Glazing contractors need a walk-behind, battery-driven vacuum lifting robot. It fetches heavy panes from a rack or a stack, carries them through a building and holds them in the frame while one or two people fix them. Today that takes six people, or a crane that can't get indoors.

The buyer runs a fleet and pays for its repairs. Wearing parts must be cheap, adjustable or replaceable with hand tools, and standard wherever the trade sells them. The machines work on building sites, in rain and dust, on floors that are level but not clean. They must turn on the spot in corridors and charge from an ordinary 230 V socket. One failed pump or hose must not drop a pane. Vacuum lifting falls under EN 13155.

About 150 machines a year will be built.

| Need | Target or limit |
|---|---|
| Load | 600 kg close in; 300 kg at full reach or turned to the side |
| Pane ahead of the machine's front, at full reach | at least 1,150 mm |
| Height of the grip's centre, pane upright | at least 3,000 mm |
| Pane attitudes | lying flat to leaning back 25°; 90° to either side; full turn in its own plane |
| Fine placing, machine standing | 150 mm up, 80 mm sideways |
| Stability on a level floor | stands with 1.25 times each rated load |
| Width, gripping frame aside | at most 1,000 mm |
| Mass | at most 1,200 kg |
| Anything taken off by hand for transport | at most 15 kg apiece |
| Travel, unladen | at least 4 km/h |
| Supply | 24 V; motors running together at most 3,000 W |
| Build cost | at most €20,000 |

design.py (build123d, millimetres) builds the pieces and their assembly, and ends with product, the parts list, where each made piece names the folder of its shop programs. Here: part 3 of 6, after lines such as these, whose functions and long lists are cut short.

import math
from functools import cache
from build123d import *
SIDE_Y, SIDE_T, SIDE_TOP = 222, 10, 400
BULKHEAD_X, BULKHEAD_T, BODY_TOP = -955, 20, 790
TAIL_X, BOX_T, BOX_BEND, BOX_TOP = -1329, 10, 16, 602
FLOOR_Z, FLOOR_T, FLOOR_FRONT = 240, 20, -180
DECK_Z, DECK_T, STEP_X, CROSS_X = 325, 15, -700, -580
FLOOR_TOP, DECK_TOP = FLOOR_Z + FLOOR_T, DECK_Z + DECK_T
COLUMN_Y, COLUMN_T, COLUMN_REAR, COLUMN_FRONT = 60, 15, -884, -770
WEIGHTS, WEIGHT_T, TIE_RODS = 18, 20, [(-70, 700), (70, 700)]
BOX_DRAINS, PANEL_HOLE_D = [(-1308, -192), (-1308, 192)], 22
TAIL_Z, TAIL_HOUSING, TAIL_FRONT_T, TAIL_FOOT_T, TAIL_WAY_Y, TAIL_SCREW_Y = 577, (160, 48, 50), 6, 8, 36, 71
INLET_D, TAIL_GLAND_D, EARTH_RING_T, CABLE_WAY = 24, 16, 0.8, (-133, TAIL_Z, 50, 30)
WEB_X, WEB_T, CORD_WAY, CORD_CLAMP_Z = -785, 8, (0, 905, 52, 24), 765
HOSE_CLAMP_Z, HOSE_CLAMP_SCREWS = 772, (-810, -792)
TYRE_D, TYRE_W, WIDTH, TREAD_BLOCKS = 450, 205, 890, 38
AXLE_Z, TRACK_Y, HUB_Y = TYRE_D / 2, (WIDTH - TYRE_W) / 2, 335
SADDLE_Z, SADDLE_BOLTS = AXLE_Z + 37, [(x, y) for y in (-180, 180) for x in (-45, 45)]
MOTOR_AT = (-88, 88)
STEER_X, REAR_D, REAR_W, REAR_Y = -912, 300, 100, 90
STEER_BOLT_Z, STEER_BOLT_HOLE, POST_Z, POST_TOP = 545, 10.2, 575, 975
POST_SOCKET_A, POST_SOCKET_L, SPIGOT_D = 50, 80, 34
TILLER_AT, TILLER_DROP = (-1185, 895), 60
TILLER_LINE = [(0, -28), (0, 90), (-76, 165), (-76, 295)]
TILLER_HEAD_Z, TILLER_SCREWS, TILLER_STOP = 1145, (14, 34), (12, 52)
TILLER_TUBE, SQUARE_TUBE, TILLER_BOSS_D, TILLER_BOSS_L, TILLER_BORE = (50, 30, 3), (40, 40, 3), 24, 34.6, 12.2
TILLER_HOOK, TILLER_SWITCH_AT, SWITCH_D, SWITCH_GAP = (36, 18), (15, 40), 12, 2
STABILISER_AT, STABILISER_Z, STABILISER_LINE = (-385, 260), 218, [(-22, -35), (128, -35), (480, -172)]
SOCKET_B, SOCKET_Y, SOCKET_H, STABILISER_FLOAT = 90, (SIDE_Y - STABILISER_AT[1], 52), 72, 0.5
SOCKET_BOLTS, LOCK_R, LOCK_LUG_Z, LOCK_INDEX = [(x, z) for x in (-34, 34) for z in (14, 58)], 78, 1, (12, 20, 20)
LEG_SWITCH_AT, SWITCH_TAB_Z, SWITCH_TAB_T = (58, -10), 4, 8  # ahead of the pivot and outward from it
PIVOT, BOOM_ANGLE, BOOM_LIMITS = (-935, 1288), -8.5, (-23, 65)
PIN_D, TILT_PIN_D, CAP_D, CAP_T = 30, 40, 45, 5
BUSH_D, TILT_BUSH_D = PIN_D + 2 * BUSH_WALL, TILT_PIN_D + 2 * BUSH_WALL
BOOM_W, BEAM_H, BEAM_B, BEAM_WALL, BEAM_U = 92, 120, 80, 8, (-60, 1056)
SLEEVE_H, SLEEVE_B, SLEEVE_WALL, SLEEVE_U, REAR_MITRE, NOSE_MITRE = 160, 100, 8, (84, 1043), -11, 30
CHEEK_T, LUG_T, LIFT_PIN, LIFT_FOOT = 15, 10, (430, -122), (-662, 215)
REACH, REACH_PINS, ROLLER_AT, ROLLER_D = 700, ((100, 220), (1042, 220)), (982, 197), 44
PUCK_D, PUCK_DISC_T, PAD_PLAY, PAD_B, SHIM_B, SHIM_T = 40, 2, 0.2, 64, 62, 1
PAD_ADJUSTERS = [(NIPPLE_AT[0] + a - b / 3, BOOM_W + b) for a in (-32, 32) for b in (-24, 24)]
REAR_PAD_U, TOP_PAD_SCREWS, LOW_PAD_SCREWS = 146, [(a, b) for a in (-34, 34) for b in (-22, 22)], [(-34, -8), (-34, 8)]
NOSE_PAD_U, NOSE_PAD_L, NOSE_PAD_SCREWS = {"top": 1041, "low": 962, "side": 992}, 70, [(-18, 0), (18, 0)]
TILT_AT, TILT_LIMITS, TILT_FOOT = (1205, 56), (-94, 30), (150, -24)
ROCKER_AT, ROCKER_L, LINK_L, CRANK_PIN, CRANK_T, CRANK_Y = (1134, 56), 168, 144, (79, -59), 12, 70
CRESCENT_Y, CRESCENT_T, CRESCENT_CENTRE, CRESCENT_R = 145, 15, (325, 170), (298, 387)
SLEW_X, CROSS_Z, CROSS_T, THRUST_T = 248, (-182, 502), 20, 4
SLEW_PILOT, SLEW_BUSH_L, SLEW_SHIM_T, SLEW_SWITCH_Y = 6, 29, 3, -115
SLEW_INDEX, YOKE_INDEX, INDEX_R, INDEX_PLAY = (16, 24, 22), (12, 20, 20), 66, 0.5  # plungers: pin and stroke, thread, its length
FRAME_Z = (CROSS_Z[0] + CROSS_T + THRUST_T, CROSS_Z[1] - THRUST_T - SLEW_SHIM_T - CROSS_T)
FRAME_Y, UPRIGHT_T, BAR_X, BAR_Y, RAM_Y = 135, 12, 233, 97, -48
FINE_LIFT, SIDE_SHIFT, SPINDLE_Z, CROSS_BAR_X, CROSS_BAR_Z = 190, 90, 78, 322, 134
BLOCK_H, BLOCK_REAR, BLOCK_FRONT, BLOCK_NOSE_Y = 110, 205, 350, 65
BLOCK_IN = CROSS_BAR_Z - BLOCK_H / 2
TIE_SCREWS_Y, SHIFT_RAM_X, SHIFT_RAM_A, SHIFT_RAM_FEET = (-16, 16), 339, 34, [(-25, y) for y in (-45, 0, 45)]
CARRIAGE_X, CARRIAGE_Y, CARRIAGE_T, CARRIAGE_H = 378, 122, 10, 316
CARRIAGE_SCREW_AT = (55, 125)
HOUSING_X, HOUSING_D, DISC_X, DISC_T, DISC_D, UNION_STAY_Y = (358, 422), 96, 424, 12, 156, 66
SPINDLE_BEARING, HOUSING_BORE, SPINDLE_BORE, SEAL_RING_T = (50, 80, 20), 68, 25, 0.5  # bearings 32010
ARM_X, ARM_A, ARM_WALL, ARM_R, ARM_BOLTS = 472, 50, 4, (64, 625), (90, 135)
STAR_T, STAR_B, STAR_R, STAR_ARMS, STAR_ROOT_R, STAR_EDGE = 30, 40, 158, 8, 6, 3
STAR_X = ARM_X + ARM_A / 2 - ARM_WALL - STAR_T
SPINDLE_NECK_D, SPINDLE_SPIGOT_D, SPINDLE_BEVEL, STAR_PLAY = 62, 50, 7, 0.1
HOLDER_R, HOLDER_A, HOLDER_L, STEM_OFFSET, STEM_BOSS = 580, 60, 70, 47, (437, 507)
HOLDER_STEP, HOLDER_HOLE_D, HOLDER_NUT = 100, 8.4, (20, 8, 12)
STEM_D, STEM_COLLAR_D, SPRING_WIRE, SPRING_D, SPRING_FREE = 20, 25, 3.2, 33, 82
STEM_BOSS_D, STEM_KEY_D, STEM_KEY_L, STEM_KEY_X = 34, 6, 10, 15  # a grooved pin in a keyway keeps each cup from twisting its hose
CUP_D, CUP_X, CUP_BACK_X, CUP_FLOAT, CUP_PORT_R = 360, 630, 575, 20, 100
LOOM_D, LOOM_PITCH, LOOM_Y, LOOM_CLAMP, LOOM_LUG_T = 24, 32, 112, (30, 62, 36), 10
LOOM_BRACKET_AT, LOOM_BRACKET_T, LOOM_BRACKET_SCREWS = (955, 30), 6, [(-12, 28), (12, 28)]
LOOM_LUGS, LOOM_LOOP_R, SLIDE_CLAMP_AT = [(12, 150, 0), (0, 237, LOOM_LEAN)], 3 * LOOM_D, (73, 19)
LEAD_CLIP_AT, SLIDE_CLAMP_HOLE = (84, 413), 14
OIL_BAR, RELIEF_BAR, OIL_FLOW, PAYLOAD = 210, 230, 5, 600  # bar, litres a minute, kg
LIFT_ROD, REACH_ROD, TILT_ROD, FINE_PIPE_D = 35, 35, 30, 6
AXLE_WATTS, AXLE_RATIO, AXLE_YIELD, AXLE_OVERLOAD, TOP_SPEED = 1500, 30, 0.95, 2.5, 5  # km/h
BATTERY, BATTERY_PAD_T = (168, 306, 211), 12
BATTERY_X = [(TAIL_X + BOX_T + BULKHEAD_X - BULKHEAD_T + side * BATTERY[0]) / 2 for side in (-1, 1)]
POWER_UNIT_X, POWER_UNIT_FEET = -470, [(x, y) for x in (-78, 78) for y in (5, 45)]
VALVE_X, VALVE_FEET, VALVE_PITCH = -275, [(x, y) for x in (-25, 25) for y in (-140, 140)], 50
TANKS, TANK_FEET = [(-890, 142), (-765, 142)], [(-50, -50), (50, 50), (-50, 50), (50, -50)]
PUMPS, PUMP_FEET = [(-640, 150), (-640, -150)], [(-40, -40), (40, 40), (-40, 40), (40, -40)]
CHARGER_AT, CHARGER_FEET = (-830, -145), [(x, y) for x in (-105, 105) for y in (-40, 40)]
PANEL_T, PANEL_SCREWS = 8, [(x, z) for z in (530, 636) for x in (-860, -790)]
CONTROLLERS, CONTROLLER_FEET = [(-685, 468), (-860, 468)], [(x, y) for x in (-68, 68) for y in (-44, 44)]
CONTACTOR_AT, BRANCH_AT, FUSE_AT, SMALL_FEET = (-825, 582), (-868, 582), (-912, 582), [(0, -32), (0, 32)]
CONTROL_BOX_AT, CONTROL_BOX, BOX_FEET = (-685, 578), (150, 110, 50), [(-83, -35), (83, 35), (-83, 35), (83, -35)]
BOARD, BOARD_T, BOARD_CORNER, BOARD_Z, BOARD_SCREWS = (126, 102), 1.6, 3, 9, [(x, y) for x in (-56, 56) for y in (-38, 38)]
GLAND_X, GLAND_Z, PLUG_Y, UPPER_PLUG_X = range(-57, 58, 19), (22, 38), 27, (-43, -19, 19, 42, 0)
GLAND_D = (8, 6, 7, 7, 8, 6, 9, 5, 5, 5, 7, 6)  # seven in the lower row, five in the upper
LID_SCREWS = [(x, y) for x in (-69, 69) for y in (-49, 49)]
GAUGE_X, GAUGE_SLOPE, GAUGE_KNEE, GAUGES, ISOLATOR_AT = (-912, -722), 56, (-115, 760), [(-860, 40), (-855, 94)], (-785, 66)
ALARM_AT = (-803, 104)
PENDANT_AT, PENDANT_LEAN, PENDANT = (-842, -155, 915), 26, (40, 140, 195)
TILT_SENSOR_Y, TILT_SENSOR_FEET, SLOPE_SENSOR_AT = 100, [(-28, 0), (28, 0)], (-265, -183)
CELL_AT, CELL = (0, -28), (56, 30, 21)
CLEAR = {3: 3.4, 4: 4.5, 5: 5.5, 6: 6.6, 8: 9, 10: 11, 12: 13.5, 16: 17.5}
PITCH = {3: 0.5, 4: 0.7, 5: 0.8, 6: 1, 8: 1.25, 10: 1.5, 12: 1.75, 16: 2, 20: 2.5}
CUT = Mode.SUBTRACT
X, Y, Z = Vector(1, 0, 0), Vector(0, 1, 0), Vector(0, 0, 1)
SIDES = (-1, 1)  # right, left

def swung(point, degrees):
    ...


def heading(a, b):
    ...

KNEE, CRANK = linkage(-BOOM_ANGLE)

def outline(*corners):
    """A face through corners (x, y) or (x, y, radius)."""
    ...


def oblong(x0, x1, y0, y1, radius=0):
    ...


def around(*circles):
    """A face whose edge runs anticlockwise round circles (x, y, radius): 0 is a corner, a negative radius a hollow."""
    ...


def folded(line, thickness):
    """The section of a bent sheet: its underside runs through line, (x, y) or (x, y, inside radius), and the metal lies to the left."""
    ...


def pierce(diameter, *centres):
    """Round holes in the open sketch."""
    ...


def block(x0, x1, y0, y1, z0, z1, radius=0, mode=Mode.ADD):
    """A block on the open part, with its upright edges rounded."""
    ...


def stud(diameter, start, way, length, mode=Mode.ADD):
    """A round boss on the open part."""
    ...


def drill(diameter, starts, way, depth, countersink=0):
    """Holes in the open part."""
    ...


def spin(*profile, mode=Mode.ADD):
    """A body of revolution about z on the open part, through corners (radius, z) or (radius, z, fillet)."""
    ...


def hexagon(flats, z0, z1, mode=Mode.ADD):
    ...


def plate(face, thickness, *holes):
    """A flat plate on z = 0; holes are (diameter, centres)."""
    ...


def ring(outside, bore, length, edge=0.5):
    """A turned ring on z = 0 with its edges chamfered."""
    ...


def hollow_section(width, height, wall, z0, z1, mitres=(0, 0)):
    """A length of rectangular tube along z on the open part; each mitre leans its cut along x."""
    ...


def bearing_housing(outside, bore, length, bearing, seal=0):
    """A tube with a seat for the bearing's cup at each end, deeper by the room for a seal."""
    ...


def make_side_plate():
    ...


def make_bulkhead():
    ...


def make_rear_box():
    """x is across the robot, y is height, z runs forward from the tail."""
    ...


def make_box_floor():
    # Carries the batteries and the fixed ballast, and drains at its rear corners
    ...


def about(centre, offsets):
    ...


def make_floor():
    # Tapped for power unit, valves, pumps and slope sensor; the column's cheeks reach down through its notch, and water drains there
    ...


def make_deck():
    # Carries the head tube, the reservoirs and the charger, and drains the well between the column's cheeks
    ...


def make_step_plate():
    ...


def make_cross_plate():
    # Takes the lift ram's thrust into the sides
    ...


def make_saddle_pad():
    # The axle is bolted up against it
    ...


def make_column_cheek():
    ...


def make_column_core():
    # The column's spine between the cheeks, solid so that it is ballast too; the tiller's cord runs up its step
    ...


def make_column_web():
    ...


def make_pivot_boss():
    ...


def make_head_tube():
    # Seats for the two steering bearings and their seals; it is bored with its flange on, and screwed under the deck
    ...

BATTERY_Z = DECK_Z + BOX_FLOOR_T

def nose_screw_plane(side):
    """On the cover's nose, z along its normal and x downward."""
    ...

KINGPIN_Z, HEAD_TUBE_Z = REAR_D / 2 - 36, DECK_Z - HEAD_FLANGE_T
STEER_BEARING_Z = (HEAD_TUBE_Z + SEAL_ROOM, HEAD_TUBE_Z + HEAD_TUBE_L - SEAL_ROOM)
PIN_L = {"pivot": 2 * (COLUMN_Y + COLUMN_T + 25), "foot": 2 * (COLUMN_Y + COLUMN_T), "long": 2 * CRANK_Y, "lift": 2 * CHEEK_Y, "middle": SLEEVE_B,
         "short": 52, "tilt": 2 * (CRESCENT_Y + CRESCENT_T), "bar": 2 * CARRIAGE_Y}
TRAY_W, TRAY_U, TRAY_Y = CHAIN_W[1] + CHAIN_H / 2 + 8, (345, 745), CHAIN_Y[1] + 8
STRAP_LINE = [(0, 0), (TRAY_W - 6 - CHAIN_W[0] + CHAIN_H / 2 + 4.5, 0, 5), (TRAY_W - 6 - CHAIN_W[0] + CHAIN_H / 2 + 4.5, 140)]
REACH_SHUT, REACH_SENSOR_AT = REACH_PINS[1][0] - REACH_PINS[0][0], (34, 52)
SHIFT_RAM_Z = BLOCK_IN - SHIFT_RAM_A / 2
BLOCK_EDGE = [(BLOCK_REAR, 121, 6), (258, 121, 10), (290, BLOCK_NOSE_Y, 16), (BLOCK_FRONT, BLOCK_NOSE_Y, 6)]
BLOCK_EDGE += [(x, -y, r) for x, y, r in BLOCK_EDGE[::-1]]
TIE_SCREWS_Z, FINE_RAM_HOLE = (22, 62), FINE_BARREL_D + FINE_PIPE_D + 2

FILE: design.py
def make_slide_block():
    """z = 0 is the face toward the other block. The ram passes one side of the lower block and is screwed to the other side of the upper one."""
    with BuildPart() as part:
        extrude(outline(*BLOCK_EDGE), BLOCK_H)
        drill(BUSH_D, [(BAR_X, s * BAR_Y, 0) for s in SIDES], Z, BLOCK_H)
        drill(FINE_RAM_HOLE, [(BAR_X + FINE_PIPE_D / 2, -RAM_Y, 0)], Z, BLOCK_H)
        drill(CLEAR[12], [(BAR_X, RAM_Y, 0)], Z, BLOCK_H)
        drill(BUSH_D, [(CROSS_BAR_X, -BLOCK_NOSE_Y, BLOCK_H / 2)], Y, 2 * BLOCK_NOSE_Y)
        drill(8, [(BLOCK_REAR, y, z) for y in TIE_SCREWS_Y for z in TIE_SCREWS_Z], X, 24)
        drill(6, [(SHIFT_RAM_X + x, y, 0) for x, y in SHIFT_RAM_FEET], Z, 20)
        drill(6, [(BLOCK_REAR, *SLIDE_CLAMP_AT)], X, SLIDE_CLAMP_HOLE)
    return part.part


TIE_SCREWS = [(y, s * (BLOCK_IN + z)) for s in SIDES for y in TIE_SCREWS_Y for z in TIE_SCREWS_Z]


def make_tie_plate():
    # Joins the two blocks from behind
    reach = BLOCK_IN + TIE_SCREWS_Z[1] + 16
    return plate(oblong(-32, 32, -reach, reach, 8), 8, (CLEAR[8], TIE_SCREWS))


CARRIAGE_FRONT = CARRIAGE_X + CARRIAGE_T
CARRIAGE_LINE = [(-CARRIAGE_Y, 95), (-CARRIAGE_Y, 0, 2 * CARRIAGE_T), (CARRIAGE_Y, 0, 2 * CARRIAGE_T), (CARRIAGE_Y, 95)]


def make_carriage():
    """z runs backward from the front face, y is height, x runs to the right."""
    bar, half = CARRIAGE_FRONT - CROSS_BAR_X, CARRIAGE_H / 2
    with BuildPart() as part:
        extrude(Plane.XZ * folded(CARRIAGE_LINE, CARRIAGE_T), half, both=True)
        with BuildSketch(Plane.YZ) as flank:
            add(oblong(-half, half, -30, CARRIAGE_LINE[0][1], 20))
            with Locations((0, 58 + 170)):
                Circle(170, mode=CUT)
        extrude(amount=200, both=True, mode=Mode.INTERSECT)
        drill(PIN_D, [(-200, s * CROSS_BAR_Z, bar) for s in SIDES], X, 400)
        drill(CLEAR[8], [(-CARRIAGE_Y, SHIFT_RAM_Z, CARRIAGE_FRONT - SHIFT_RAM_X)], X, CARRIAGE_T)
        drill(HOUSING_D, [(0, 0, 0)], Z, CARRIAGE_T)
        drill(6, [(-UNION_STAY_Y, 0, 0)], Z, CARRIAGE_T)
        drill(10, [(-CARRIAGE_SCREW_AT[0], CARRIAGE_SCREW_AT[1], 0)], Z, CARRIAGE_T)
    return part.part


def make_carriage_rib():
    return plate(outline((CARRIAGE_FRONT, HOUSING_D / 2), (HOUSING_X[1] - 2, HOUSING_D / 2), (HOUSING_X[1] - 2, 80, 10),
                         (CARRIAGE_FRONT + 10, 145, 5), (CARRIAGE_FRONT, 145)), CARRIAGE_T)


YOKE_GRIP = 50  # the plunger's grip is cranked back, which keeps it 57 from the turning arms
PLUNGER_X, PLUNGER_Y = DISC_X + DISC_T / 2, DISC_D / 2 + 1.5 + YOKE_INDEX[2]


def make_plunger_lug():
    return plate(around((CARRIAGE_FRONT, -36, 0), (PLUNGER_X, 0, 15), (CARRIAGE_FRONT, 36, 0)), YOKE_INDEX[2], (YOKE_INDEX[1], [(PLUNGER_X, 0)]))


def make_spindle_housing():
    return bearing_housing(HOUSING_D, HOUSING_BORE, HOUSING_X[1] - HOUSING_X[0], SPINDLE_BEARING)


SPINDLE_X = (HOUSING_X[0] - 14, STAR_X + STAR_T)


def make_spindle():
    # Hollow for the rotary union. Its spigot runs through the star, and is bevelled for the weld in front
    (rear, front), neck, spigot = SPINDLE_X, SPINDLE_NECK_D / 2, SPINDLE_SPIGOT_D / 2
    bore, seat, shoulder = SPINDLE_BORE / 2, SPINDLE_BEARING[0] / 2, HOUSING_X[1] + SEAL_RING_T
    with BuildPart() as part:  # seats for the bearings, M50 x 1.5 for the lock nut
        spin((bore, rear), (seat - 1, rear), (seat, rear + 1), (seat, shoulder), (neck, shoulder), (neck, STAR_X), (spigot, STAR_X),
             (spigot, front - SPINDLE_BEVEL), (spigot - SPINDLE_BEVEL, front), (bore, front))
    return part.part


def make_index_disc():
    # Eight notches for the plunger
    with BuildPart() as part:
        with BuildSketch():
            Circle(DISC_D / 2)
            pierce(SPINDLE_NECK_D, (0, 0))
            with PolarLocations(DISC_D / 2, 8):
                Rectangle(26, YOKE_INDEX[0] + INDEX_PLAY, mode=CUT)
        extrude(amount=DISC_T)
    return part.part

def make_hub_star():
    """One plate, so that no weld lies at an arm's root; its front edges are chamfered to seat in the tubes' corners."""
    half = STAR_B / 2
    arm = [(STAR_R, -half, 5), (STAR_R, half, 5), (half / math.tan(math.pi / STAR_ARMS), half, STAR_ROOT_R)]
    with BuildPart() as part:
        extrude(outline(*[(*tuple(swung((x, y), 360 / STAR_ARMS * k))[:2], radius) for k in range(STAR_ARMS) for x, y, radius in arm]), STAR_T)
        chamfer(part.edges().group_by(Axis.Z)[-1], STAR_EDGE)
        drill(SPINDLE_SPIGOT_D + STAR_PLAY, [(0, 0, 0)], Z, STAR_T)
        drill(10, [swung((r, 0, STAR_T), 360 / STAR_ARMS * k) for k in range(STAR_ARMS) for r in ARM_BOLTS], -Z, STAR_T)
    return part.part


UNION_PORTS = (SPINDLE_X[0] - 48, SPINDLE_X[0] - 30)


def make_union_stator():
    """Along z, placed as the spindle is; y is upward."""
    rear = SPINDLE_X[0] - 8
    with BuildPart() as part:
        stud(50, (0, 0, rear), -Z, 52)
        extrude(Pos(0, 0, rear - 8) * around((0, 0, 22), (UNION_STAY_Y, 0, 9)), 8)
        stud(14, (UNION_STAY_Y, 0, rear), Z, CARRIAGE_X - rear)
        drill(CLEAR[6], [(UNION_STAY_Y, 0, rear - 8)], Z, 70)
        drill(20.1, [(0, 0, rear)], -Z, 45)
        for z in UNION_PORTS:
            stud(12, (23, 0, z), X, 14)
    return part.part


def make_union_rotor():
    rear, front = SPINDLE_X
    with BuildPart() as part:
        spin((0, rear - 52), (10, rear - 52), (10, rear - 7.8), (18, rear - 7.8), (18, rear), (SPINDLE_BORE / 2 - 0.1, rear),
             (SPINDLE_BORE / 2 - 0.1, front - 2), (12, front - 2), (12, front + 14), (0, front + 14))
    return part.part


# One level of ports for each vacuum circuit
HUB_PORTS = [(swung((1, 0), way), swung((0, side * 9), way) + Z * (30 + 6 * side)) for way in (0, -90) for side in SIDES]


def make_hub_manifold():
    with BuildPart() as part:
        spin((12, 0), (28, 0), (28, 10), (22, 14), (22, 44), (19, 47), (0, 47), (0, 16), (12, 16))
        for way, start in HUB_PORTS:
            stud(14, start + way * 15, way, 20)
    return part.part


# ---------------------------------------------------------------- Yoke arms and cups

def make_yoke_arm():
    with BuildPart() as part:
        hollow_section(ARM_A, ARM_A, ARM_WALL, *ARM_R)
        drill(CLEAR[10], [(ARM_A / 2, 0, r) for r in ARM_BOLTS], -X, ARM_WALL)
        drill(HOLDER_HOLE_D, [(-ARM_A / 2, 0, HOLDER_R - k * HOLDER_STEP) for k in range(3)], X, ARM_WALL)
    return part.part


def make_arm_plug():
    ribs = ARM_A / 2 - ARM_WALL + 0.04
    with BuildPart() as part:
        block(-ARM_A / 2, ARM_A / 2, -ARM_A / 2, ARM_A / 2, 0, 5, 8)
        block(-ribs, ribs, -ribs, ribs, -14, 0, ARM_WALL)
        block(-18, 18, -18, 18, -14, 0, 3, CUT)
    return part.part


def make_holder_sleeve():
    with BuildPart() as part:
        hollow_section(HOLDER_A, HOLDER_A, ARM_WALL, -HOLDER_L / 2, HOLDER_L / 2)
        drill(HOLDER_NUT[2], [(HOLDER_A / 2, 0, 0)], -X, HOLDER_A)
    return part.part


def make_holder_nut():
    # Welded to the sleeve, for the knob in front and the screw behind
    rim, height, spigot = HOLDER_NUT[0] / 2, HOLDER_NUT[1], HOLDER_NUT[2] / 2 - 0.1
    with BuildPart() as part:
        spin((4, 1 - ARM_WALL), (spigot, 1 - ARM_WALL), (spigot, 0), (rim, 0), (rim, height - 1), (rim - 1, height), (4, height))
    return part.part


def make_stem_boss():
    with BuildPart() as part:
        add(ring(STEM_BOSS_D, STEM_D, STEM_BOSS[1] - STEM_BOSS[0]))
        drill(STEM_KEY_D, [(0, STEM_BOSS_D / 2, STEM_KEY_X)], -Y, STEM_BOSS_D / 2)
    return part.part


KEYWAY_B, KEYWAY_FLOOR, KEYWAY_END = STEM_KEY_D + 0.3, STEM_BOSS_D / 2 - STEM_KEY_L - 0.3, STEM_BOSS[0] + STEM_KEY_X + CUP_FLOAT + 1


def make_cup_stem():
    """z as x in the head; M12 x 1.5 at the tail, M16 x 1.5 into the cup."""
    tail, stop, shank, collar = STEM_BOSS[0], STEM_BOSS[1] + CUP_FLOAT, STEM_D / 2 - 0.05, STEM_COLLAR_D / 2
    with BuildPart() as part:
        spin((0, tail - 20), (5, tail - 20), (6, tail - 19), (6, tail), (shank, tail), (shank, stop), (collar, stop), (collar, CUP_BACK_X),
             (8, CUP_BACK_X), (8, CUP_BACK_X + 21), (7, CUP_BACK_X + 22), (0, CUP_BACK_X + 22))
        with BuildSketch(Plane.XZ.offset(-KEYWAY_FLOOR)):
            SlotCenterPoint((0, tail), (0, KEYWAY_END), KEYWAY_B)
        extrude(amount=-STEM_D, mode=CUT)
    return part.part


def make_cup_spring():
    return ring(SPRING_D, SPRING_D - 2 * SPRING_WIRE, CUP_BACK_X - STEM_BOSS[1], 0)


CUP_LOCK_Z = CUP_BACK_X - CUP_X + 12


def make_cup_plate():
    """z = 0 is the lip."""
    back = CUP_BACK_X - CUP_X
    with BuildPart() as part:
        spin((8, back), (25, back), (27, -34), (158, -32), (160, -30), (160, -22), (0, -22), (0, back + 26), (8, back + 26))
        stud(18, (CUP_PORT_R, 0, -32), -Z, 16)
        drill(8, [(CUP_PORT_R, 0, -22)], -Z, 26)
        drill(8, [(0, 0, CUP_LOCK_Z)], -X, 30)  # a set screw keeps it from unscrewing
    return part.part


def make_cup_pad():
    radius = CUP_D / 2
    with BuildPart() as part:
        spin((8, -22), (160, -22), (160, -28), (165, -26), (radius, -2), (radius - 1, 0), (163, -11), (160, -11), (159, -7), (8, -7))
        for r in (30, 62, 95, 122):
            spin((r - 1.2, -9), (r + 1.2, -9), (r + 1.2, -6), (r - 1.2, -6), mode=CUT)
        for first, last, count, start in ((8, 62, 6, 0), (62, 122, 12, 15)):
            with Locations((0, 0, -7)):
                with PolarLocations((first + last) / 2, count, start):
                    Box(last - first, 2.4, 4, mode=CUT)
        drill(17, [(CUP_PORT_R, 0, -22)], Z, 16)
    return part.part


# ---------------------------------------------------------------- Power, oil and vacuum, bought

def footed(x, y, thickness, feet, diameter):
    """A mounting foot on the open part."""
    block(-x, x, -y, y, 0, thickness, 5)
    drill(CLEAR[diameter], [(*p, 0) for p in feet], Z, thickness)


POSTS = [(0, -115), (0, 115)]


def make_battery():
    length, width, height = BATTERY
    with BuildPart() as part:
        block(-length / 2, length / 2, -width / 2, width / 2, 0, height, 8)
        for p in POSTS:
            stud(18, (*p, height), Z, 14)
        block(-10, 10, -80, 80, height, height + 14)  # carrying strap
        block(-10, 10, -76, 76, height, height + 11, mode=CUT)
    return part.part


POWER_AXIS_Z = 92


def make_pump_manifold():
    with BuildPart() as part:
        block(-90, 90, -8, 58, 0, 8, 5)
        block(-62, 62, 0, 50, 8, POWER_AXIS_Z + 66)
        drill(CLEAR[8], [(*p, 0) for p in POWER_UNIT_FEET], Z, 8)
        stud(110, (0, 0, POWER_AXIS_Z), -Y, 13)  # the tank's spigot
        drill(60, [(0, 50, POWER_AXIS_Z)], -Y, 12)
        stud(80, (0, 0, POWER_AXIS_Z), -Y, 85)  # gear pump
        stud(36, (0, -85, POWER_AXIS_Z - 30), -Y, 50)  # suction filter
        stud(24, (-30, 25, POWER_AXIS_Z + 66), Z, 34)  # relief valve
        for x in (8, 40):
            stud(18, (x, 25, POWER_AXIS_Z + 66), Z, 18)
    return part.part


def make_oil_tank():
    with BuildPart() as part:
        extrude(Plane.XZ.offset(10) * oblong(-88, 88, 10, 180, 25), 190)
        stud(120, (0, 0, POWER_AXIS_Z), -Y, 10)
        stud(40, (0, -150, 180), Z, 26)
        extrude(Plane.XZ.offset(13) * oblong(-85, 85, 13, 177, 22), 184, mode=CUT)
        drill(110, [(0, 0, POWER_AXIS_Z)], -Y, 14)
    return part.part


def make_pump_motor():
    with BuildPart() as part:
        stud(118, (0, 50, POWER_AXIS_Z), Y, 148)
        fillet(part.edges().filter_by(GeomType.CIRCLE).sort_by(Axis.Y)[-1], 10)
        stud(60, (0, 50, POWER_AXIS_Z), -Y, 12)
        for x in (-18, 18):
            stud(10, (x, 170, POWER_AXIS_Z + 50), Z, 24)
    return part.part


def make_valve_bank():
    with BuildPart() as part:
        footed(36, 152, 8, VALVE_FEET, 8)
        block(-36, 36, -128, 128, 8, 60)
        for k in range(5):
            y = (k - 2) * VALVE_PITCH
            block(-34, 34, y - 23, y + 23, 60, 112, 3)
            stud(40, (-90, y, 86), X, 180)
            for side in SIDES:
                block(side * 62 - 14, side * 62 + 14, y - 14, y + 14, 100, 128, 3)
                stud(16, (side * 15, y, 112), Z, 22)
        for x in (-16, 16):
            stud(18, (x, 128, 40), Y, 4)
    return part.part


TANK_H, GRIP_X, SENSE_Z, PUMP_SWITCH_AT = 235, 22, 60, (-26, 18)


def make_vacuum_tank():
    with BuildPart() as part:
        footed(58, 58, 5, TANK_FEET, 6)
        spin((0, 5), (57, 5), (57, TANK_H, 14), (0, TANK_H))
        spin((0, 8), (54, 8), (54, TANK_H - 14, 10), (0, TANK_H - 14), mode=CUT)
        drill(14, [(GRIP_X, 0, TANK_H), (*PUMP_SWITCH_AT, TANK_H)], -Z, 14)
        stud(14, (0, -28, TANK_H), Z, 20)  # check valve
    return part.part


def make_grip_valve():
    """One coil sets it to grip and one to release, and it stays so without power. The warning switch and the gauge read its outlet, the cups' side."""
    with BuildPart() as part:
        stud(14, (0, 0, -10), Z, 10)
        hexagon(22, 0, 14)
        block(-14, 14, -14, 14, 14, SENSE_Z - 12, 4)
        block(-14, 14, -12, 12, SENSE_Z - 12, SENSE_Z + 12)
        stud(12, (0, 0, SENSE_Z + 12), Z, 8)
        stud(8, (14, 0, SENSE_Z), X, 8)  # gauge tapping
        drill(14, [(-14, 0, SENSE_Z)], X, 14)
    return part.part


def sensor():
    with BuildPart() as part:
        stud(14, (0, 0, -10), Z, 10)
        hexagon(19, 0, 9)
        stud(20, (0, 0, 9), Z, 32)
    return part.part


def make_vacuum_pump():
    with BuildPart() as part:
        footed(48, 48, 6, PUMP_FEET, 6)
        stud(72, (0, 0, 6), Z, 88)
        block(-32, 32, -32, 32, 94, 132, 12)
        stud(12, (0, 0, 132), Z, 12)
    return part.part


def finned(x, y, height, feet, terminals):
    with BuildPart() as part:
        footed(x, y, 5, feet, 6)
        block(16 - x, x - 16, -y, y, 5, height, 4)
        for k in range(5):
            block(22 - x, x - 22, 8 + 8 * k - y, 11 + 8 * k - y, height - 8, height, mode=CUT)
        for p in terminals:
            stud(10, (*p, height), Z, 10)
    return part.part


CONTROLLER_POSTS = [(x, 34) for x in (-44, -22, 0, 22, 44)]


def make_motor_controller():
    return finned(76, 52, 44, CONTROLLER_FEET, CONTROLLER_POSTS)


CHARGER_POSTS = [(-70, 30), (-50, 30), (80, 30), (-90, 30)]  # minus, plus, mains, interlock


def make_charger():
    return finned(114, 52, 62, CHARGER_FEET, CHARGER_POSTS)


SMALL_POSTS = [(-11, 0), (11, 0)]
BRANCH_POSTS = [(x, y) for y in (-15, 0, 15) for x in (-9, 9)]  # the charger's pair; logic and the common feed; the two vacuum pumps


def switchgear(height):
    with BuildPart() as part:
        footed(22, 40, 5, SMALL_FEET, 6)
        block(-22, 22, -23, 23, 4, height, 5)
        for p in SMALL_POSTS:
            stud(9, (*p, height), Z, 12)
    return part.part


def make_branch_fuses():
    with BuildPart() as part:
        footed(18, 40, 5, SMALL_FEET, 6)
        block(-18, 18, -23, 23, 4, 30, 5)
        for p in BRANCH_POSTS:
            stud(6, (*p, 30), Z, 12)
    return part.part


def make_tail_housing():
    """Open toward the tail wall at z = 0, on which its gasket seals; it keeps the inlet and the stop button out of the batteries' gas."""
    x, y, depth = TAIL_HOUSING[0] / 2, TAIL_HOUSING[1] / 2, TAIL_HOUSING[2]
    with BuildPart() as part:
        block(-x, x, -y, y, 0, depth, 8)
        block(9 - TAIL_SCREW_Y, TAIL_SCREW_Y - 9, 3 - y, y - 3, 0, depth - TAIL_FRONT_T, 5, CUT)
        for side, d in zip(SIDES, (INLET_D, PANEL_HOLE_D)):
            drill(d, [(side * TAIL_WAY_Y, 0, depth)], -Z, TAIL_FRONT_T)
            drill(CLEAR[5], [(side * TAIL_SCREW_Y, 0, 0)], Z, TAIL_FOOT_T)
            drill(11, [(side * TAIL_SCREW_Y, 0, TAIL_FOOT_T)], Z, depth)
    return part.part


def make_tail_gland():
    with BuildPart() as part:
        hexagon(20, 0, 4)
        spin((0, -8), (TAIL_GLAND_D / 2, -8), (TAIL_GLAND_D / 2, 6), (9.5, 6), (9.5, 20, 4), (0, 20))
        drill(7, [(0, 0, -8)], Z, 28)
    return part.part


def make_mains_inlet():
    with BuildPart() as part:
        spin((0, -34), (10, -34), (10, -14), (INLET_D / 2, -14), (INLET_D / 2, 0), (17, 0), (17, 3), (15, 3), (15, 7, 2), (0, 7))
        block(-7, 7, 13, 20, 0, 6, 2)  # the flap's hinge
    return part.part


def make_earth_lug():
    with BuildPart() as part:
        extrude(around((0, 0, 5.5), (12, 0, 2)), EARTH_RING_T)
        stud(4, (10, 0, 2.2), X, 8)
        drill(6.4, [(0, 0, 0)], Z, EARTH_RING_T)
    return part.part


def riser(k):
    """Hose k runs up here beside the column, four deep and three wide."""
    return -870 + 12 * (k % 4), 86 + 12 * (k // 4)


RISER_D = (10, 10, 8, 10, 8, 8, 8, 10, 10, 10, 6, 5)


def make_hose_clamp():
    """Placed as the chassis is, about its own middle height."""
    face = COLUMN_Y + COLUMN_T
    with BuildPart() as part:
        block(-880, -824, face, 119, -10, 10, 4)
        block(-830, HOSE_CLAMP_SCREWS[1] + 9, face, face + 5, -10, 10)
        drill(CLEAR[6], [(x, face, 0) for x in HOSE_CLAMP_SCREWS], Y, 5)
        for k, d in enumerate(RISER_D):
            drill(d, [(*riser(k), -10)], Z, 20)
    return part.part


CORDS = [(-14, 7), (14, 7)]  # pendant and tiller


def make_cord_clamp():
    with BuildPart() as part:
        block(-24, 24, -8, 8, 0, 13.5, 3)
        drill(CLEAR[6], [(0, 0, 0)], Z, 14)
        drill(7, [(x, -8, z) for x, z in CORDS], Y, 16)
    return part.part


DEVICE_SCREWS = [p for at, feet in (*[(c, CONTROLLER_FEET) for c in CONTROLLERS], *[(c, SMALL_FEET) for c in (CONTACTOR_AT, BRANCH_AT, FUSE_AT)],
                                    (CONTROL_BOX_AT, BOX_FEET)) for p in about(at, feet)]


def make_electrics_panel():
    return plate(oblong(-945, -592, 415, 647, 10), PANEL_T, (6, DEVICE_SCREWS), (CLEAR[8], PANEL_SCREWS))


GLANDS = [(x, CONTROL_BOX[1] / 2, z) for z, row in zip(GLAND_Z, (GLAND_X, (*GLAND_X[::2], 0))) for x in row]


def make_control_box():
    x, y, height = CONTROL_BOX[0] / 2, CONTROL_BOX[1] / 2, CONTROL_BOX[2]
    with BuildPart() as part:
        footed(x + 16, y - 8, 5, BOX_FEET, 6)
        block(-x, x, -y, y, 0, height, 6)
        block(3 - x, x - 3, 3 - y, y - 3, 3, height, 3, CUT)
        for p in LID_SCREWS:
            stud(10, (*p, 3), Z, height - 3)
        for p in BOARD_SCREWS:
            stud(7, (*p, 3), Z, BOARD_Z - 3)
        block(-62, 62, y - 3, y, 14, 45, mode=CUT)  # the plugs pass this window; a split frame with an insert for each cable closes it
        block(-68, 68, y, y + 14, 9, height, 3)
        for p, d in zip(GLANDS, GLAND_D):
            drill(d, [p], Y, 14)
        drill(4, [(*p, height) for p in LID_SCREWS], -Z, 14)
        drill(3, [(*p, BOARD_Z) for p in BOARD_SCREWS], -Z, 7)
    return part.part


def make_control_lid():
    return plate(oblong(-CONTROL_BOX[0] / 2, CONTROL_BOX[0] / 2, -CONTROL_BOX[1] / 2, CONTROL_BOX[1] / 2, 6), 3, (CLEAR[4], LID_SCREWS))


def make_alarm_cell():
    with BuildPart() as part:
        block(-CELL[0] / 2, CELL[0] / 2, -CELL[1] / 2, CELL[1] / 2, 0, CELL[2], 3)
    return part.part


def make_logic_board():
    return plate(oblong(-BOARD[0] / 2, BOARD[0] / 2, -BOARD[1] / 2, BOARD[1] / 2, BOARD_CORNER), BOARD_T, (3.2, BOARD_SCREWS))


def make_tilt_sensor():
    with BuildPart() as part:
        footed(35, 20, 4, TILT_SENSOR_FEET, 5)
        block(-20, 20, -20, 20, 4, 22, 4)
    return part.part


# ---------------------------------------------------------------- Gauges, isolator and pendant

def make_gauge():
    with BuildPart() as part:
        spin((0, -36), (5, -36), (5, -24), (20, -24), (20, 0), (25, 0), (25, 4), (22, 7), (20, 7), (20, 4), (0, 4))
        block(-1, 16, -1, 1, 4, 5)
    return part.part


def make_isolator():
    with BuildPart() as part:
        spin((0, -16), (11, -16), (11, 9), (4, 9), (4, 19), (0, 19))
        stud(40, (0, 0, -3), -Z, 34)
        for p in SMALL_POSTS:
            stud(9, (*p, -37), -Z, 12)
    return part.part


def make_alarm():
    with BuildPart() as part:
        spin((0, -26), (PANEL_HOLE_D / 2, -26), (PANEL_HOLE_D / 2, 0), (14.5, 0), (14.5, 6, 3), (0, 6))
        drill(3, [(0, 0, 6)], -Z, 4)
    return part.part


def make_tail_stop():
    with BuildPart() as part:
        spin((0, -36), (9, -36), (9, -14), (PANEL_HOLE_D / 2, -14), (PANEL_HOLE_D / 2, 0), (15, 0), (15, 5), (10, 5), (10, 14), (20, 14), (20, 24, 5), (0, 26))
    return part.part


def make_isolator_key():
    with BuildPart() as part:
        stud(16, (0, 0, 0), Z, 8)
        block(-6, 6, -26, 16, 8, 26, 4)
        drill(8, [(0, 0, 0)], Z, 10)
    return part.part


PENDANT_PLACE = Pos(*PENDANT_AT) * Rot(0, PENDANT_LEAN, 0)
HOLSTER_LINE = [(-PENDANT[0] / 2 - 3.3, 42), (-PENDANT[0] / 2 - 3.3, 0, 3), (PENDANT[0] / 2 + 3.3, 0, 3), (PENDANT[0] / 2 + 3.3, 42)]
HOLSTER_TAB_HOLES = [(40, 8), (40, 40)]
HOLSTER_SCREWS = [(PENDANT_PLACE * Pos(x, 0, z)).position for x, z in HOLSTER_TAB_HOLES]
HOLSTER_Y = (-PENDANT[1] / 2 - 4, -COLUMN_Y - COLUMN_T - 4 - PENDANT_AT[1])


def make_holster():
    with BuildPart() as part:
        extrude(Plane.XZ.offset(-HOLSTER_Y[1]) * folded(HOLSTER_LINE, 3), HOLSTER_Y[1] - HOLSTER_Y[0])
        drill(18, [(0, 0, 0)], Z, 3)  # the pendant's gland drops in here, and its cord leaves by the slot
        block(-5, 5, HOLSTER_Y[0], 0, 0, 3, mode=CUT)
    return part.part


def make_holster_tab():
    return plate(oblong(-30, 54, -10, 54, 8), 4, (CLEAR[6], HOLSTER_TAB_HOLES))


def make_pendant_body():
    with BuildPart() as part:
        block(-PENDANT[0] / 2, PENDANT[0] / 2, -PENDANT[1] / 2, PENDANT[1] / 2, 14, PENDANT[2] - 14, 12)
        for y in (-42, -18, 18, 42):
            for z in range(60, 150, 26):
                block(-PENDANT[0] / 2 - 0.01, 1 - PENDANT[0] / 2, y - 10, y + 10, z, z + 18, mode=CUT)
    return part.part


def make_pendant_cap():
    with BuildPart() as part:
        block(-PENDANT[0] / 2, PENDANT[0] / 2, -PENDANT[1] / 2, PENDANT[1] / 2, 0, 14, 12)
        fillet(part.edges().group_by(Axis.Z)[-1], 4)
    return part.part


def make_pendant_gland():
    with BuildPart() as part:
        spin((0, 0), (8, 0), (8, 9), (6, 13), (0, 13))
    return part.part


def make_stop_button():
    with BuildPart() as part:
        spin((0, 0), (9, 0), (9, 6), (15, 6), (15, 13, 3), (0, 14))
    return part.part


# ---------------------------------------------------------------- Places

def on(point, way, x_dir=None):
    """A place at point with its z along way."""
    return Plane(point, x_dir=x_dir, z_dir=way).location


def sideways(outer, thickness, frame=Location()):
    """A plate drawn in side view, right and left, with its outer faces at y = +-outer."""
    return [frame * on((0, y, 0), -Y, X) for y in (thickness - outer, outer)]


def across(x):
    return on((x, 0, 0), X, Y)


def outward(frame, at, y):
    """Right and left at a point in side view, z pointing outward."""
    return [frame * on((at[0], side * y, at[1]), side * Y) for side in SIDES]


def inward(frame, at, y):
    return [frame * on((at[0], side * y, at[1]), -side * Y) for side in SIDES]


def centred(frame, at, length):
    return frame * on((at[0], -length / 2, at[1]), Y)


def aimed(frame, start, degrees):
    """z runs from start along that heading in side view, x lies a quarter turn above it."""
    return frame * Pos(start.X, 0, start.Y) * Rot(0, -degrees, 0) * on((0, 0, 0), X, Z)


def spots(frame, points, z=0):
    return [frame * Pos(x, y, z) for x, y in points]


def raised(places, z):
    return [place * Pos(0, 0, z) for place in places]


FLIP = Rot(180, 0, 0)
GROUND = Location()
AXLE = Pos(0, 0, AXLE_Z)
MOTOR = AXLE * on((MOTOR_AT[0], -62, MOTOR_AT[1]), Y, -X)
HUBS, FRONT_WHEELS = outward(GROUND, (0, AXLE_Z), HUB_Y), outward(GROUND, (0, AXLE_Z), TRACK_Y)
REAR_WHEELS = outward(GROUND, (STEER_X, REAR_D / 2), REAR_Y)
HEAD_TUBE = Pos(STEER_X, 0, HEAD_TUBE_Z)
STEER_BEARINGS = [on((STEER_X, 0, z), way) for z, way in zip(STEER_BEARING_Z, (Z, -Z))]
TILLER = Pos(TILLER_AT[0], 0, TILLER_AT[1])
TILLER_SPRING = TILLER * on((TILLER_HOOK[0], 0, TILLER_HOOK[1]), X, -Z)
TILLER_SWITCH = outward(TILLER, TILLER_SWITCH_AT, TILLER_TUBE[1] / 2 + SWITCH_GAP)[1]
TILLER_HEAD = Pos(TILLER_AT[0] + TILLER_LINE[-1][0], 0, TILLER_HEAD_Z)
STABILISERS = [Pos(STABILISER_AT[0], side * STABILISER_AT[1], STABILISER_Z) * Rot(0, 0, 90 * side) for side in SIDES]
SOCKETS = [s * Rot(0, 0, -90) for s in STABILISERS]
LOCKS = [s * Pos(0, LOCK_R, LOCK_LUG_Z + LOCK_INDEX[2]) for s in SOCKETS]
SWITCH_TABS = [Pos(STABILISER_AT[0], side * (STABILISER_AT[1] + LEG_SWITCH_AT[1]), STABILISER_Z + SWITCH_TAB_Z) for side in SIDES]
LEG_SWITCHES = [tab * Pos(LEG_SWITCH_AT[0], 0, SWITCH_GAP - SWITCH_TAB_Z) for tab in SWITCH_TABS]
SLOPE_SENSOR = Pos(*SLOPE_SENSOR_AT, FLOOR_TOP)
STABILISER_ENDS = [s * on((STABILISER_LINE[2][0], 0, STABILISER_LINE[2][1]), X, Y) for s in STABILISERS]
NOSE_SCREWS = [nose_screw_plane(side).location for side in SIDES]
BATTERIES = [Pos(x, 0, BATTERY_Z) for x in BATTERY_X]
TAIL = on((TAIL_X, 0, TAIL_Z), -X, Y)
INLET, TAIL_STOP = [TAIL * Pos(side * TAIL_WAY_Y, 0, TAIL_HOUSING[2]) * Rot(0, 0, 180) for side in SIDES]
EARTH = TAIL * Rot(0, 0, 180)
TIE_SEATS = [on((BULKHEAD_X - BULKHEAD_T - WEIGHT_T * WEIGHTS, *p), -X) for p in TIE_RODS]
POST_SEATS = outward(GROUND, (STEER_X, STEER_BOLT_Z), POST_SOCKET_A / 2)
CORD_CLAMP = on((WEB_X + WEB_T, 0, CORD_CLAMP_Z), X, Y)
POWER_UNIT, VALVE_BANK, CHARGER = Pos(POWER_UNIT_X, 0, FLOOR_TOP), Pos(VALVE_X, 0, FLOOR_TOP), Pos(*CHARGER_AT, DECK_TOP) * Rot(0, 0, 180)
VACUUM_TANKS, VACUUM_PUMPS = spots(GROUND, TANKS, DECK_TOP), spots(GROUND, PUMPS, FLOOR_TOP)
GRIP_VALVES = [tank * Pos(GRIP_X, 0, TANK_H) for tank in VACUUM_TANKS]
PUMP_SWITCHES = [tank * Pos(*PUMP_SWITCH_AT, TANK_H) for tank in VACUUM_TANKS]
PANEL = on((0, -COLUMN_Y - COLUMN_T - PANEL_T, 0), -Y, X)
CONTROL = PANEL * Pos(*CONTROL_BOX_AT)
GAUGE_PANEL = on((0, *GAUGE_KNEE), -Z, -Y)
ON_GAUGE_PANEL = [GAUGE_PANEL * Rot(0, -GAUGE_SLOPE, 0) * Pos(down, -x, 0) * FLIP for x, down in (*GAUGES, ISOLATOR_AT, ALARM_AT)]

BOOM = Pos(PIVOT[0], 0, PIVOT[1]) * Rot(0, -BOOM_ANGLE, 0)
BOOM_TUBE = aimed(BOOM, Vector(0, BOOM_W), 0)
LIFT_RAM = aimed(GROUND, Vector(*LIFT_FOOT), heading(Vector(*LIFT_FOOT), Vector(*PIVOT) + swung(LIFT_PIN, BOOM_ANGLE))) * Rot(0, 0, 180)
REACH_RAM = aimed(BOOM, Vector(*REACH_PINS[0]), 0)
REACH_SENSOR = REACH_RAM * on((REACH_SENSOR_AT[0], 0, REACH_SENSOR_AT[1]), X)
BOOM_SENSOR = BOOM * on((BEAM_U[0] - 6, 0, BOOM_W), -X, Z)
TILT_RAM = aimed(BOOM, Vector(*TILT_FOOT), heading(Vector(*TILT_FOOT), KNEE))
ROCKER = BOOM * Pos(ROCKER_AT[0], 0, ROCKER_AT[1]) * Rot(0, -heading(Vector(*ROCKER_AT), KNEE), 0)
LINK = BOOM * Pos(KNEE.X, 0, KNEE.Y) * Rot(0, -heading(KNEE, CRANK), 0)
NOSE_SHIMS = [BOOM * on((NOSE_PAD_U[pad], 0, BOOM_W + side * BEAM_H / 2), side * Z, X) for side, pad in zip(SIDES, ("low", "top"))]
NOSE_PADS = raised(NOSE_SHIMS, SHIM_T)
PAD_FERRULES = [p for pad in NOSE_PADS for p in spots(pad, NOSE_PAD_SCREWS)]
PUCKS = [p for at in PAD_ADJUSTERS for p in outward(BOOM, at, BEAM_B / 2 + PAD_PLAY)]
NOSE_SIDE_PADS = [BOOM * on((NOSE_PAD_U["side"], side * BEAM_B / 2, BOOM_W), side * Y, X) for side in SIDES]
REAR_PADS = [BOOM * on((REAR_PAD_U, 0, BOOM_W + side * (BEAM_H / 2 + PAD_PLAY)), side * Z, X) for side in SIDES]

HEAD = Pos((BOOM * Pos(TILT_AT[0], 0, TILT_AT[1])).position)
SLEW = HEAD * Pos(SLEW_X, 0, 0)
SLEW_SEATS = [SLEW * on((0, 0, FRAME_Z[0]), -Z), SLEW * on((0, 0, FRAME_Z[1] + CROSS_T), Z)]
SLEW_SWITCH = SLEW * Pos(0, SLEW_SWITCH_Y, FRAME_Z[1] + CROSS_T + SWITCH_GAP)
SLIDE = HEAD * Pos(0, 0, SPINDLE_Z)
MID_SWITCH = SLIDE * Pos(SHIFT_RAM_X - 8, 0, SHIFT_RAM_Z - SHIFT_RAM_A / 2 - 5)
BLOCKS = [SLIDE * Pos(0, 0, -BLOCK_IN) * FLIP, SLIDE * Pos(0, 0, BLOCK_IN)]
CARRIAGE = SLIDE * Pos(0, -SIDE_SHIFT / 2, 0)
SPINDLE = CARRIAGE * across(0)
SPINDLE_BEARINGS = [SPINDLE * on((0, 0, HOUSING_X[0]), Z), SPINDLE * on((0, 0, HOUSING_X[1]), -Z)]
PLUNGERS = [SLEW * Pos(-INDEX_R, 0, CROSS_Z[1] + CROSS_T), CARRIAGE * on((PLUNGER_X, -PLUNGER_Y, 0), -Y, -X)]
QUARTERS = [(-1, 1), (1, 1), (1, -1), (-1, -1)]
ARMS = [CARRIAGE * on((ARM_X, 0, 0), (0, y, z), X) for y, z in QUARTERS]
HOLDERS = [arm * Pos(0, 0, HOLDER_R) * Rot(180 * (y * z > 0), 0, 0) for arm, (y, z) in zip(ARMS, QUARTERS)]
STEMS = [holder * on((-ARM_X, STEM_OFFSET, 0), X, -Z) for holder in HOLDERS]
CUPS = [on((stem * Pos(0, 0, CUP_X)).position, X, Y.rotate(Axis.X, turn)) for stem, turn in zip(STEMS, (-52, -47, -160, -178))]

# The looms' clamps: under the chain's strap, at the sleeve's nose, two on the left crescent, and behind the upper slide block
STRAP_U = TRAY_U[1] - 34

LOOM_SEATS = [BOOM * on((STRAP_U, LOOM_Y, TRAY_W - 6 - STRAP_LINE[1][0] - LOOM_LUG_T), -Z, -X), BOOM * on((LOOM_BRACKET_AT[0], LOOM_Y, LOOM_BRACKET_AT[1]), -Z, -X),
              *[HEAD * Pos(x, LOOM_Y, z) * Rot(0, -lean, 0) * on((LOOM_LUG_T, 0, 0), X, -Z) for x, z, lean in LOOM_LUGS],
              BLOCKS[1] * on((BLOCK_REAR, *SLIDE_CLAMP_AT), -X, Z)]
LOOM_BRACKET = BOOM * on((LOOM_BRACKET_AT[0], SLEEVE_B / 2, LOOM_BRACKET_AT[1]), Z, Y)
LEAD_CLIP = HEAD * on((LEAD_CLIP_AT[0], CRESCENT_Y, LEAD_CLIP_AT[1]), -Y, X + Z)

# Every capped pin: its size, its frame, its place in side view, and the body that carries it
PINS = [("pivot", GROUND, PIVOT, "chassis"), ("foot", GROUND, LIFT_FOOT, "chassis"), ("long", BOOM, REACH_PINS[0], "boom"), ("long", HEAD, CRANK_PIN, "head"),
        ("lift", BOOM, LIFT_PIN, "boom"), ("middle", BOOM, ROCKER_AT, "sleeve"), ("middle", LINK, (0, 0), "link"), ("short", BOOM, REACH_PINS[1], "sleeve"),
        ("short", BOOM, TILT_FOOT, "sleeve"), ("bar", CARRIAGE, (CROSS_BAR_X, -CROSS_BAR_Z), "carriage"),
        ("bar", CARRIAGE, (CROSS_BAR_X, CROSS_BAR_Z), "carriage")]
CAPS = [place for size, frame, at, _ in PINS for place in outward(frame, at, PIN_L[size] / 2)]
ROLLER_CAPS, TILT_CAPS = outward(BOOM, ROLLER_AT, 43), outward(HEAD, (0, 0), PIN_L["tilt"] / 2)
STABILISER_CAPS = raised(STABILISERS, SOCKET_H + STABILISER_FLOAT)


def pins(size):
    return [centred(frame, at, PIN_L[size]) for kind, frame, at, _ in PINS if kind == size]


# ---------------------------------------------------------------- Lists

PLACED, ORDER_NAMES = {}, {}


def copies(name, piece, *places):
    """The piece at each place; the places are kept by name for the product's lists."""
    PLACED[name] = places
    if piece.label:
        ORDER_NAMES[name] = piece.label
    return [place * piece for place in places]


def named_copies(text):
    """'Rim, Nut 1-5, Cap 2': every rim, the first five nuts and the second cap."""
    found = []
    for item in text.split(", "):
        name, _, span = item.rpartition(" ")
        ends = [int(n) for n in span.split("-")] if span[0].isdigit() else None
        found += [f"{name}-{n}" for n in range(ends[0], ends[-1] + 1)] if ends else [f"{item}-{n + 1}" for n in range(len(PLACED[item]))]
    return found


def place_of(copy):
    name, _, number = copy.rpartition("-")
    return PLACED[name][int(number) - 1]


def listed(vector):
    return [round(v, 4) + 0 for v in Vector(vector)]


def point(frame, x, y=0, z=0):
    return listed((frame * Pos(x, y, z)).position)


def side_point(frame, at):
    return point(frame, at[0], 0, at[1])


def capped(body):
    """The caps and cap screws on the pins of a body."""
    return [f"{name}-{2 * k + n}" for k, pin_row in enumerate(PINS) if pin_row[3] == body for name in ("Pin cap", "Cap screw") for n in (1, 2)]


def joined(kind, *pairs):
    """'A: B, C' joins the copies of A to those of B and of C, in turn where there are several of each."""
    joins = []
    for pair in pairs:
        first, _, others = pair.partition(": ")
        for other in others.split(", "):
            a, b = named_copies(first), named_copies(other)
            count = max(len(a), len(b))
            joins += [[a[k * len(a) // count], b[k * len(b) // count], kind] for k in range(count)]
    return joins


def put(text, way, travel):
    """One step: these copies, or a group, come from this way."""
    return [{"put": [text] if text[0] == "@" else named_copies(text), "from": listed(way), "travel": travel}]


def put_along(text, *moves, **words):
    """One step of several straight moves, from its place outward."""
    return [{"put": [text] if text[0] == "@" else named_copies(text), "path": [listed(move) for move in moves], **words}]


def axial(text, travel):
    """Each copy comes along its own z, or against it if travel is negative; one step for each piece and way."""
    steps = {}
    for copy in named_copies(text):
        way = listed(Plane(place_of(copy)).z_dir * math.copysign(1, travel))
        steps.setdefault((copy.rpartition("-")[0], *way), {"put": [], "from": way, "travel": abs(travel)})["put"].append(copy)
    return list(steps.values())


def group(name, first, *steps):
    return [{"group": name, "steps": [{"put": named_copies(first)}, *sum(steps, [])]}]


def made(material, finish, text):
    return {name: {"folder": name.lower().replace(" ", "_"), "material": material, "finish": finish} for name in text.split(", ")}


def bought(order_name, *parts):
    """A unit and its parts: (name, material, finish, grams, threads...)."""
    return {name: {"bought": order_name, "material": material, "finish": finish, "grams": grams, **({"threads": threads} if threads else {})}
            for name, material, finish, grams, *threads in parts}


def thread(d, start, way, length, pitch=None, male=False):
    return {"male": male, "d": d, "pitch": pitch or PITCH[d], "from": listed(start), "to": listed(Vector(start) + way * length)}


def hinge(name, body, at, axis, limits=None, **words):
    return {"name": name, "type": "hinge", "on": body, "moves": words.pop("moves", name), "at": at, "axis": listed(axis),
            **({"range": [round(v, 2) for v in limits]} if limits else {}), **words}


def slide(name, body, at, axis, limits, **words):
    return hinge(name, body, at, axis, limits, **words) | {"type": "slide"}


def via(body, frame, *corners, radius=None):
    """Corners of a cable's way, in a frame, and the body that carries them; a bend that passes a joint has two bodies."""
    return [((body, body) if isinstance(body, str) else body, (frame * Pos(*corner)).position, radius) for corner in corners]


def cable(d, finish, *legs, radius=None):
    """A cable through the corners of its legs, rounded to the radius or as far as the straights allow."""
    bodies, corners, radii = zip(*sum(legs, []))
    runs = [b - a for a, b in zip(corners, corners[1:])]
    spread = [0, *[math.tan(math.radians(a.get_angle(b)) / 2) for a, b in zip(runs, runs[1:])], 0]
    through = [[bodies[0][0], listed(corners[0]), listed(runs[0].normalized())]]
    for k in range(1, len(runs)):
        reach = spread[k] * min(radii[k] or radius or 5 * d, *[(runs[j].length - 1) / (spread[j] + spread[j + 1] + 1e-6) for j in (k - 1, k)])
        ways = [runs[k - 1].normalized(), runs[k].normalized()]
        through += [[body, listed(corners[k] + way * sign * reach), listed(way)] for body, way, sign in list(zip(bodies[k], ways, SIDES))[reach < 1:]]
    return {"d": d, "finish": finish, "through": through + [[bodies[-1][1], listed(corners[-1]), listed(runs[-1].normalized())]]}


def beside(way, across, over):
    """A way that runs alongside another: across to the left of it, and over it in side view."""
    runs = [b[1] - a[1] for a, b in zip(way, way[1:])]
    ups = [Vector(-run.Z, 0, run.X).normalized() for run in runs]
    return [(body, corner + Y * across + (a + b) * (over / (1 + a.dot(b))), radius and radius + math.copysign(1, a.cross(b).Y) * over)
            for (body, corner, radius), a, b in zip(way, ups[:1] + ups, ups + ups[-1:])]


def ram_force(bore, bar):
    return math.pi / 4 * bore**2 * bar / 10


def ram_drive(joint, fixed, moving, bore, share, lever=None, bars=(OIL_BAR, RELIEF_BAR)):
    """Rated at the working pressure, peak at the relief valve's, with its share of the pump's flow; lever is in metres on a hinge."""
    speed = share * OIL_FLOW * 1e6 / 60 / (math.pi / 4 * bore**2)
    rated, peak = [round(ram_force(bore, bar) * (lever or 1)) for bar in bars]
    return {"joint": joint, "by": [fixed, moving], "rated": rated, "peak": peak, "speed": round(math.degrees(speed / lever / 1000) if lever else speed), "brake": True}


def wheel_drive(joint, shaft):
    """Half of the axle's torque, through the differential."""
    turning = TOP_SPEED / 3.6 / (TYRE_D / 2000)
    torque = AXLE_WATTS * AXLE_YIELD / turning / 2
    return {"joint": joint, "by": ["Axle case-1", shaft], "rated": round(torque), "peak": round(AXLE_OVERLOAD * torque), "speed": round(math.degrees(turning)),
            "brake": True}


def lever_of(length, angle):
    """A ram's lever about its joint, in metres."""
    return (length(angle + 0.5) - length(angle - 0.5)) / math.radians(1) / 1000


if __name__ == "__main__":
    assembly = Compound(children=[
        *copies("Floor", make_floor(), Pos(0, 0, FLOOR_Z)),  # Floor
        *copies("Step plate", make_step_plate(), across(STEP_X - SIDE_T)),  # Step plate
        *copies("Deck", make_deck(), Pos(0, 0, DECK_Z)),  # Deck
        *copies("Cross plate", make_cross_plate(), across(CROSS_X)),  # Cross plate
        *copies("Side plate", make_side_plate(), *sideways(SIDE_Y, SIDE_T)),  # Side plate
        *copies("Bulkhead", make_bulkhead(), across(BULKHEAD_X - BULKHEAD_T)),  # Bulkhead
        *copies("Rear box", make_rear_box(), across(TAIL_X)),  # Rear box
        *copies("Box floor", make_box_floor(), Pos(0, 0, DECK_Z)),  # Box floor
        *copies("Saddle pad", make_saddle_pad(), *[Pos(0, side * 180, SADDLE_Z) * Rot(0, 0, 90 - 90 * side) for side in SIDES]),  # Saddle pad
        *copies("Column cheek", make_column_cheek(), *sideways(COLUMN_Y + COLUMN_T, COLUMN_T)),  # Column cheek
        *copies("Column core", make_column_core(), on((0, COLUMN_Y, 0), -Y, X)),  # Column core
        *copies("Column web", make_column_web(), across(WEB_X)),  # Column web
        *copies("Pivot boss", make_pivot_boss(), *outward(GROUND, PIVOT, COLUMN_Y + COLUMN_T)),  # Pivot boss
        *copies("Head tube", make_head_tube(), HEAD_TUBE),  # Head tube
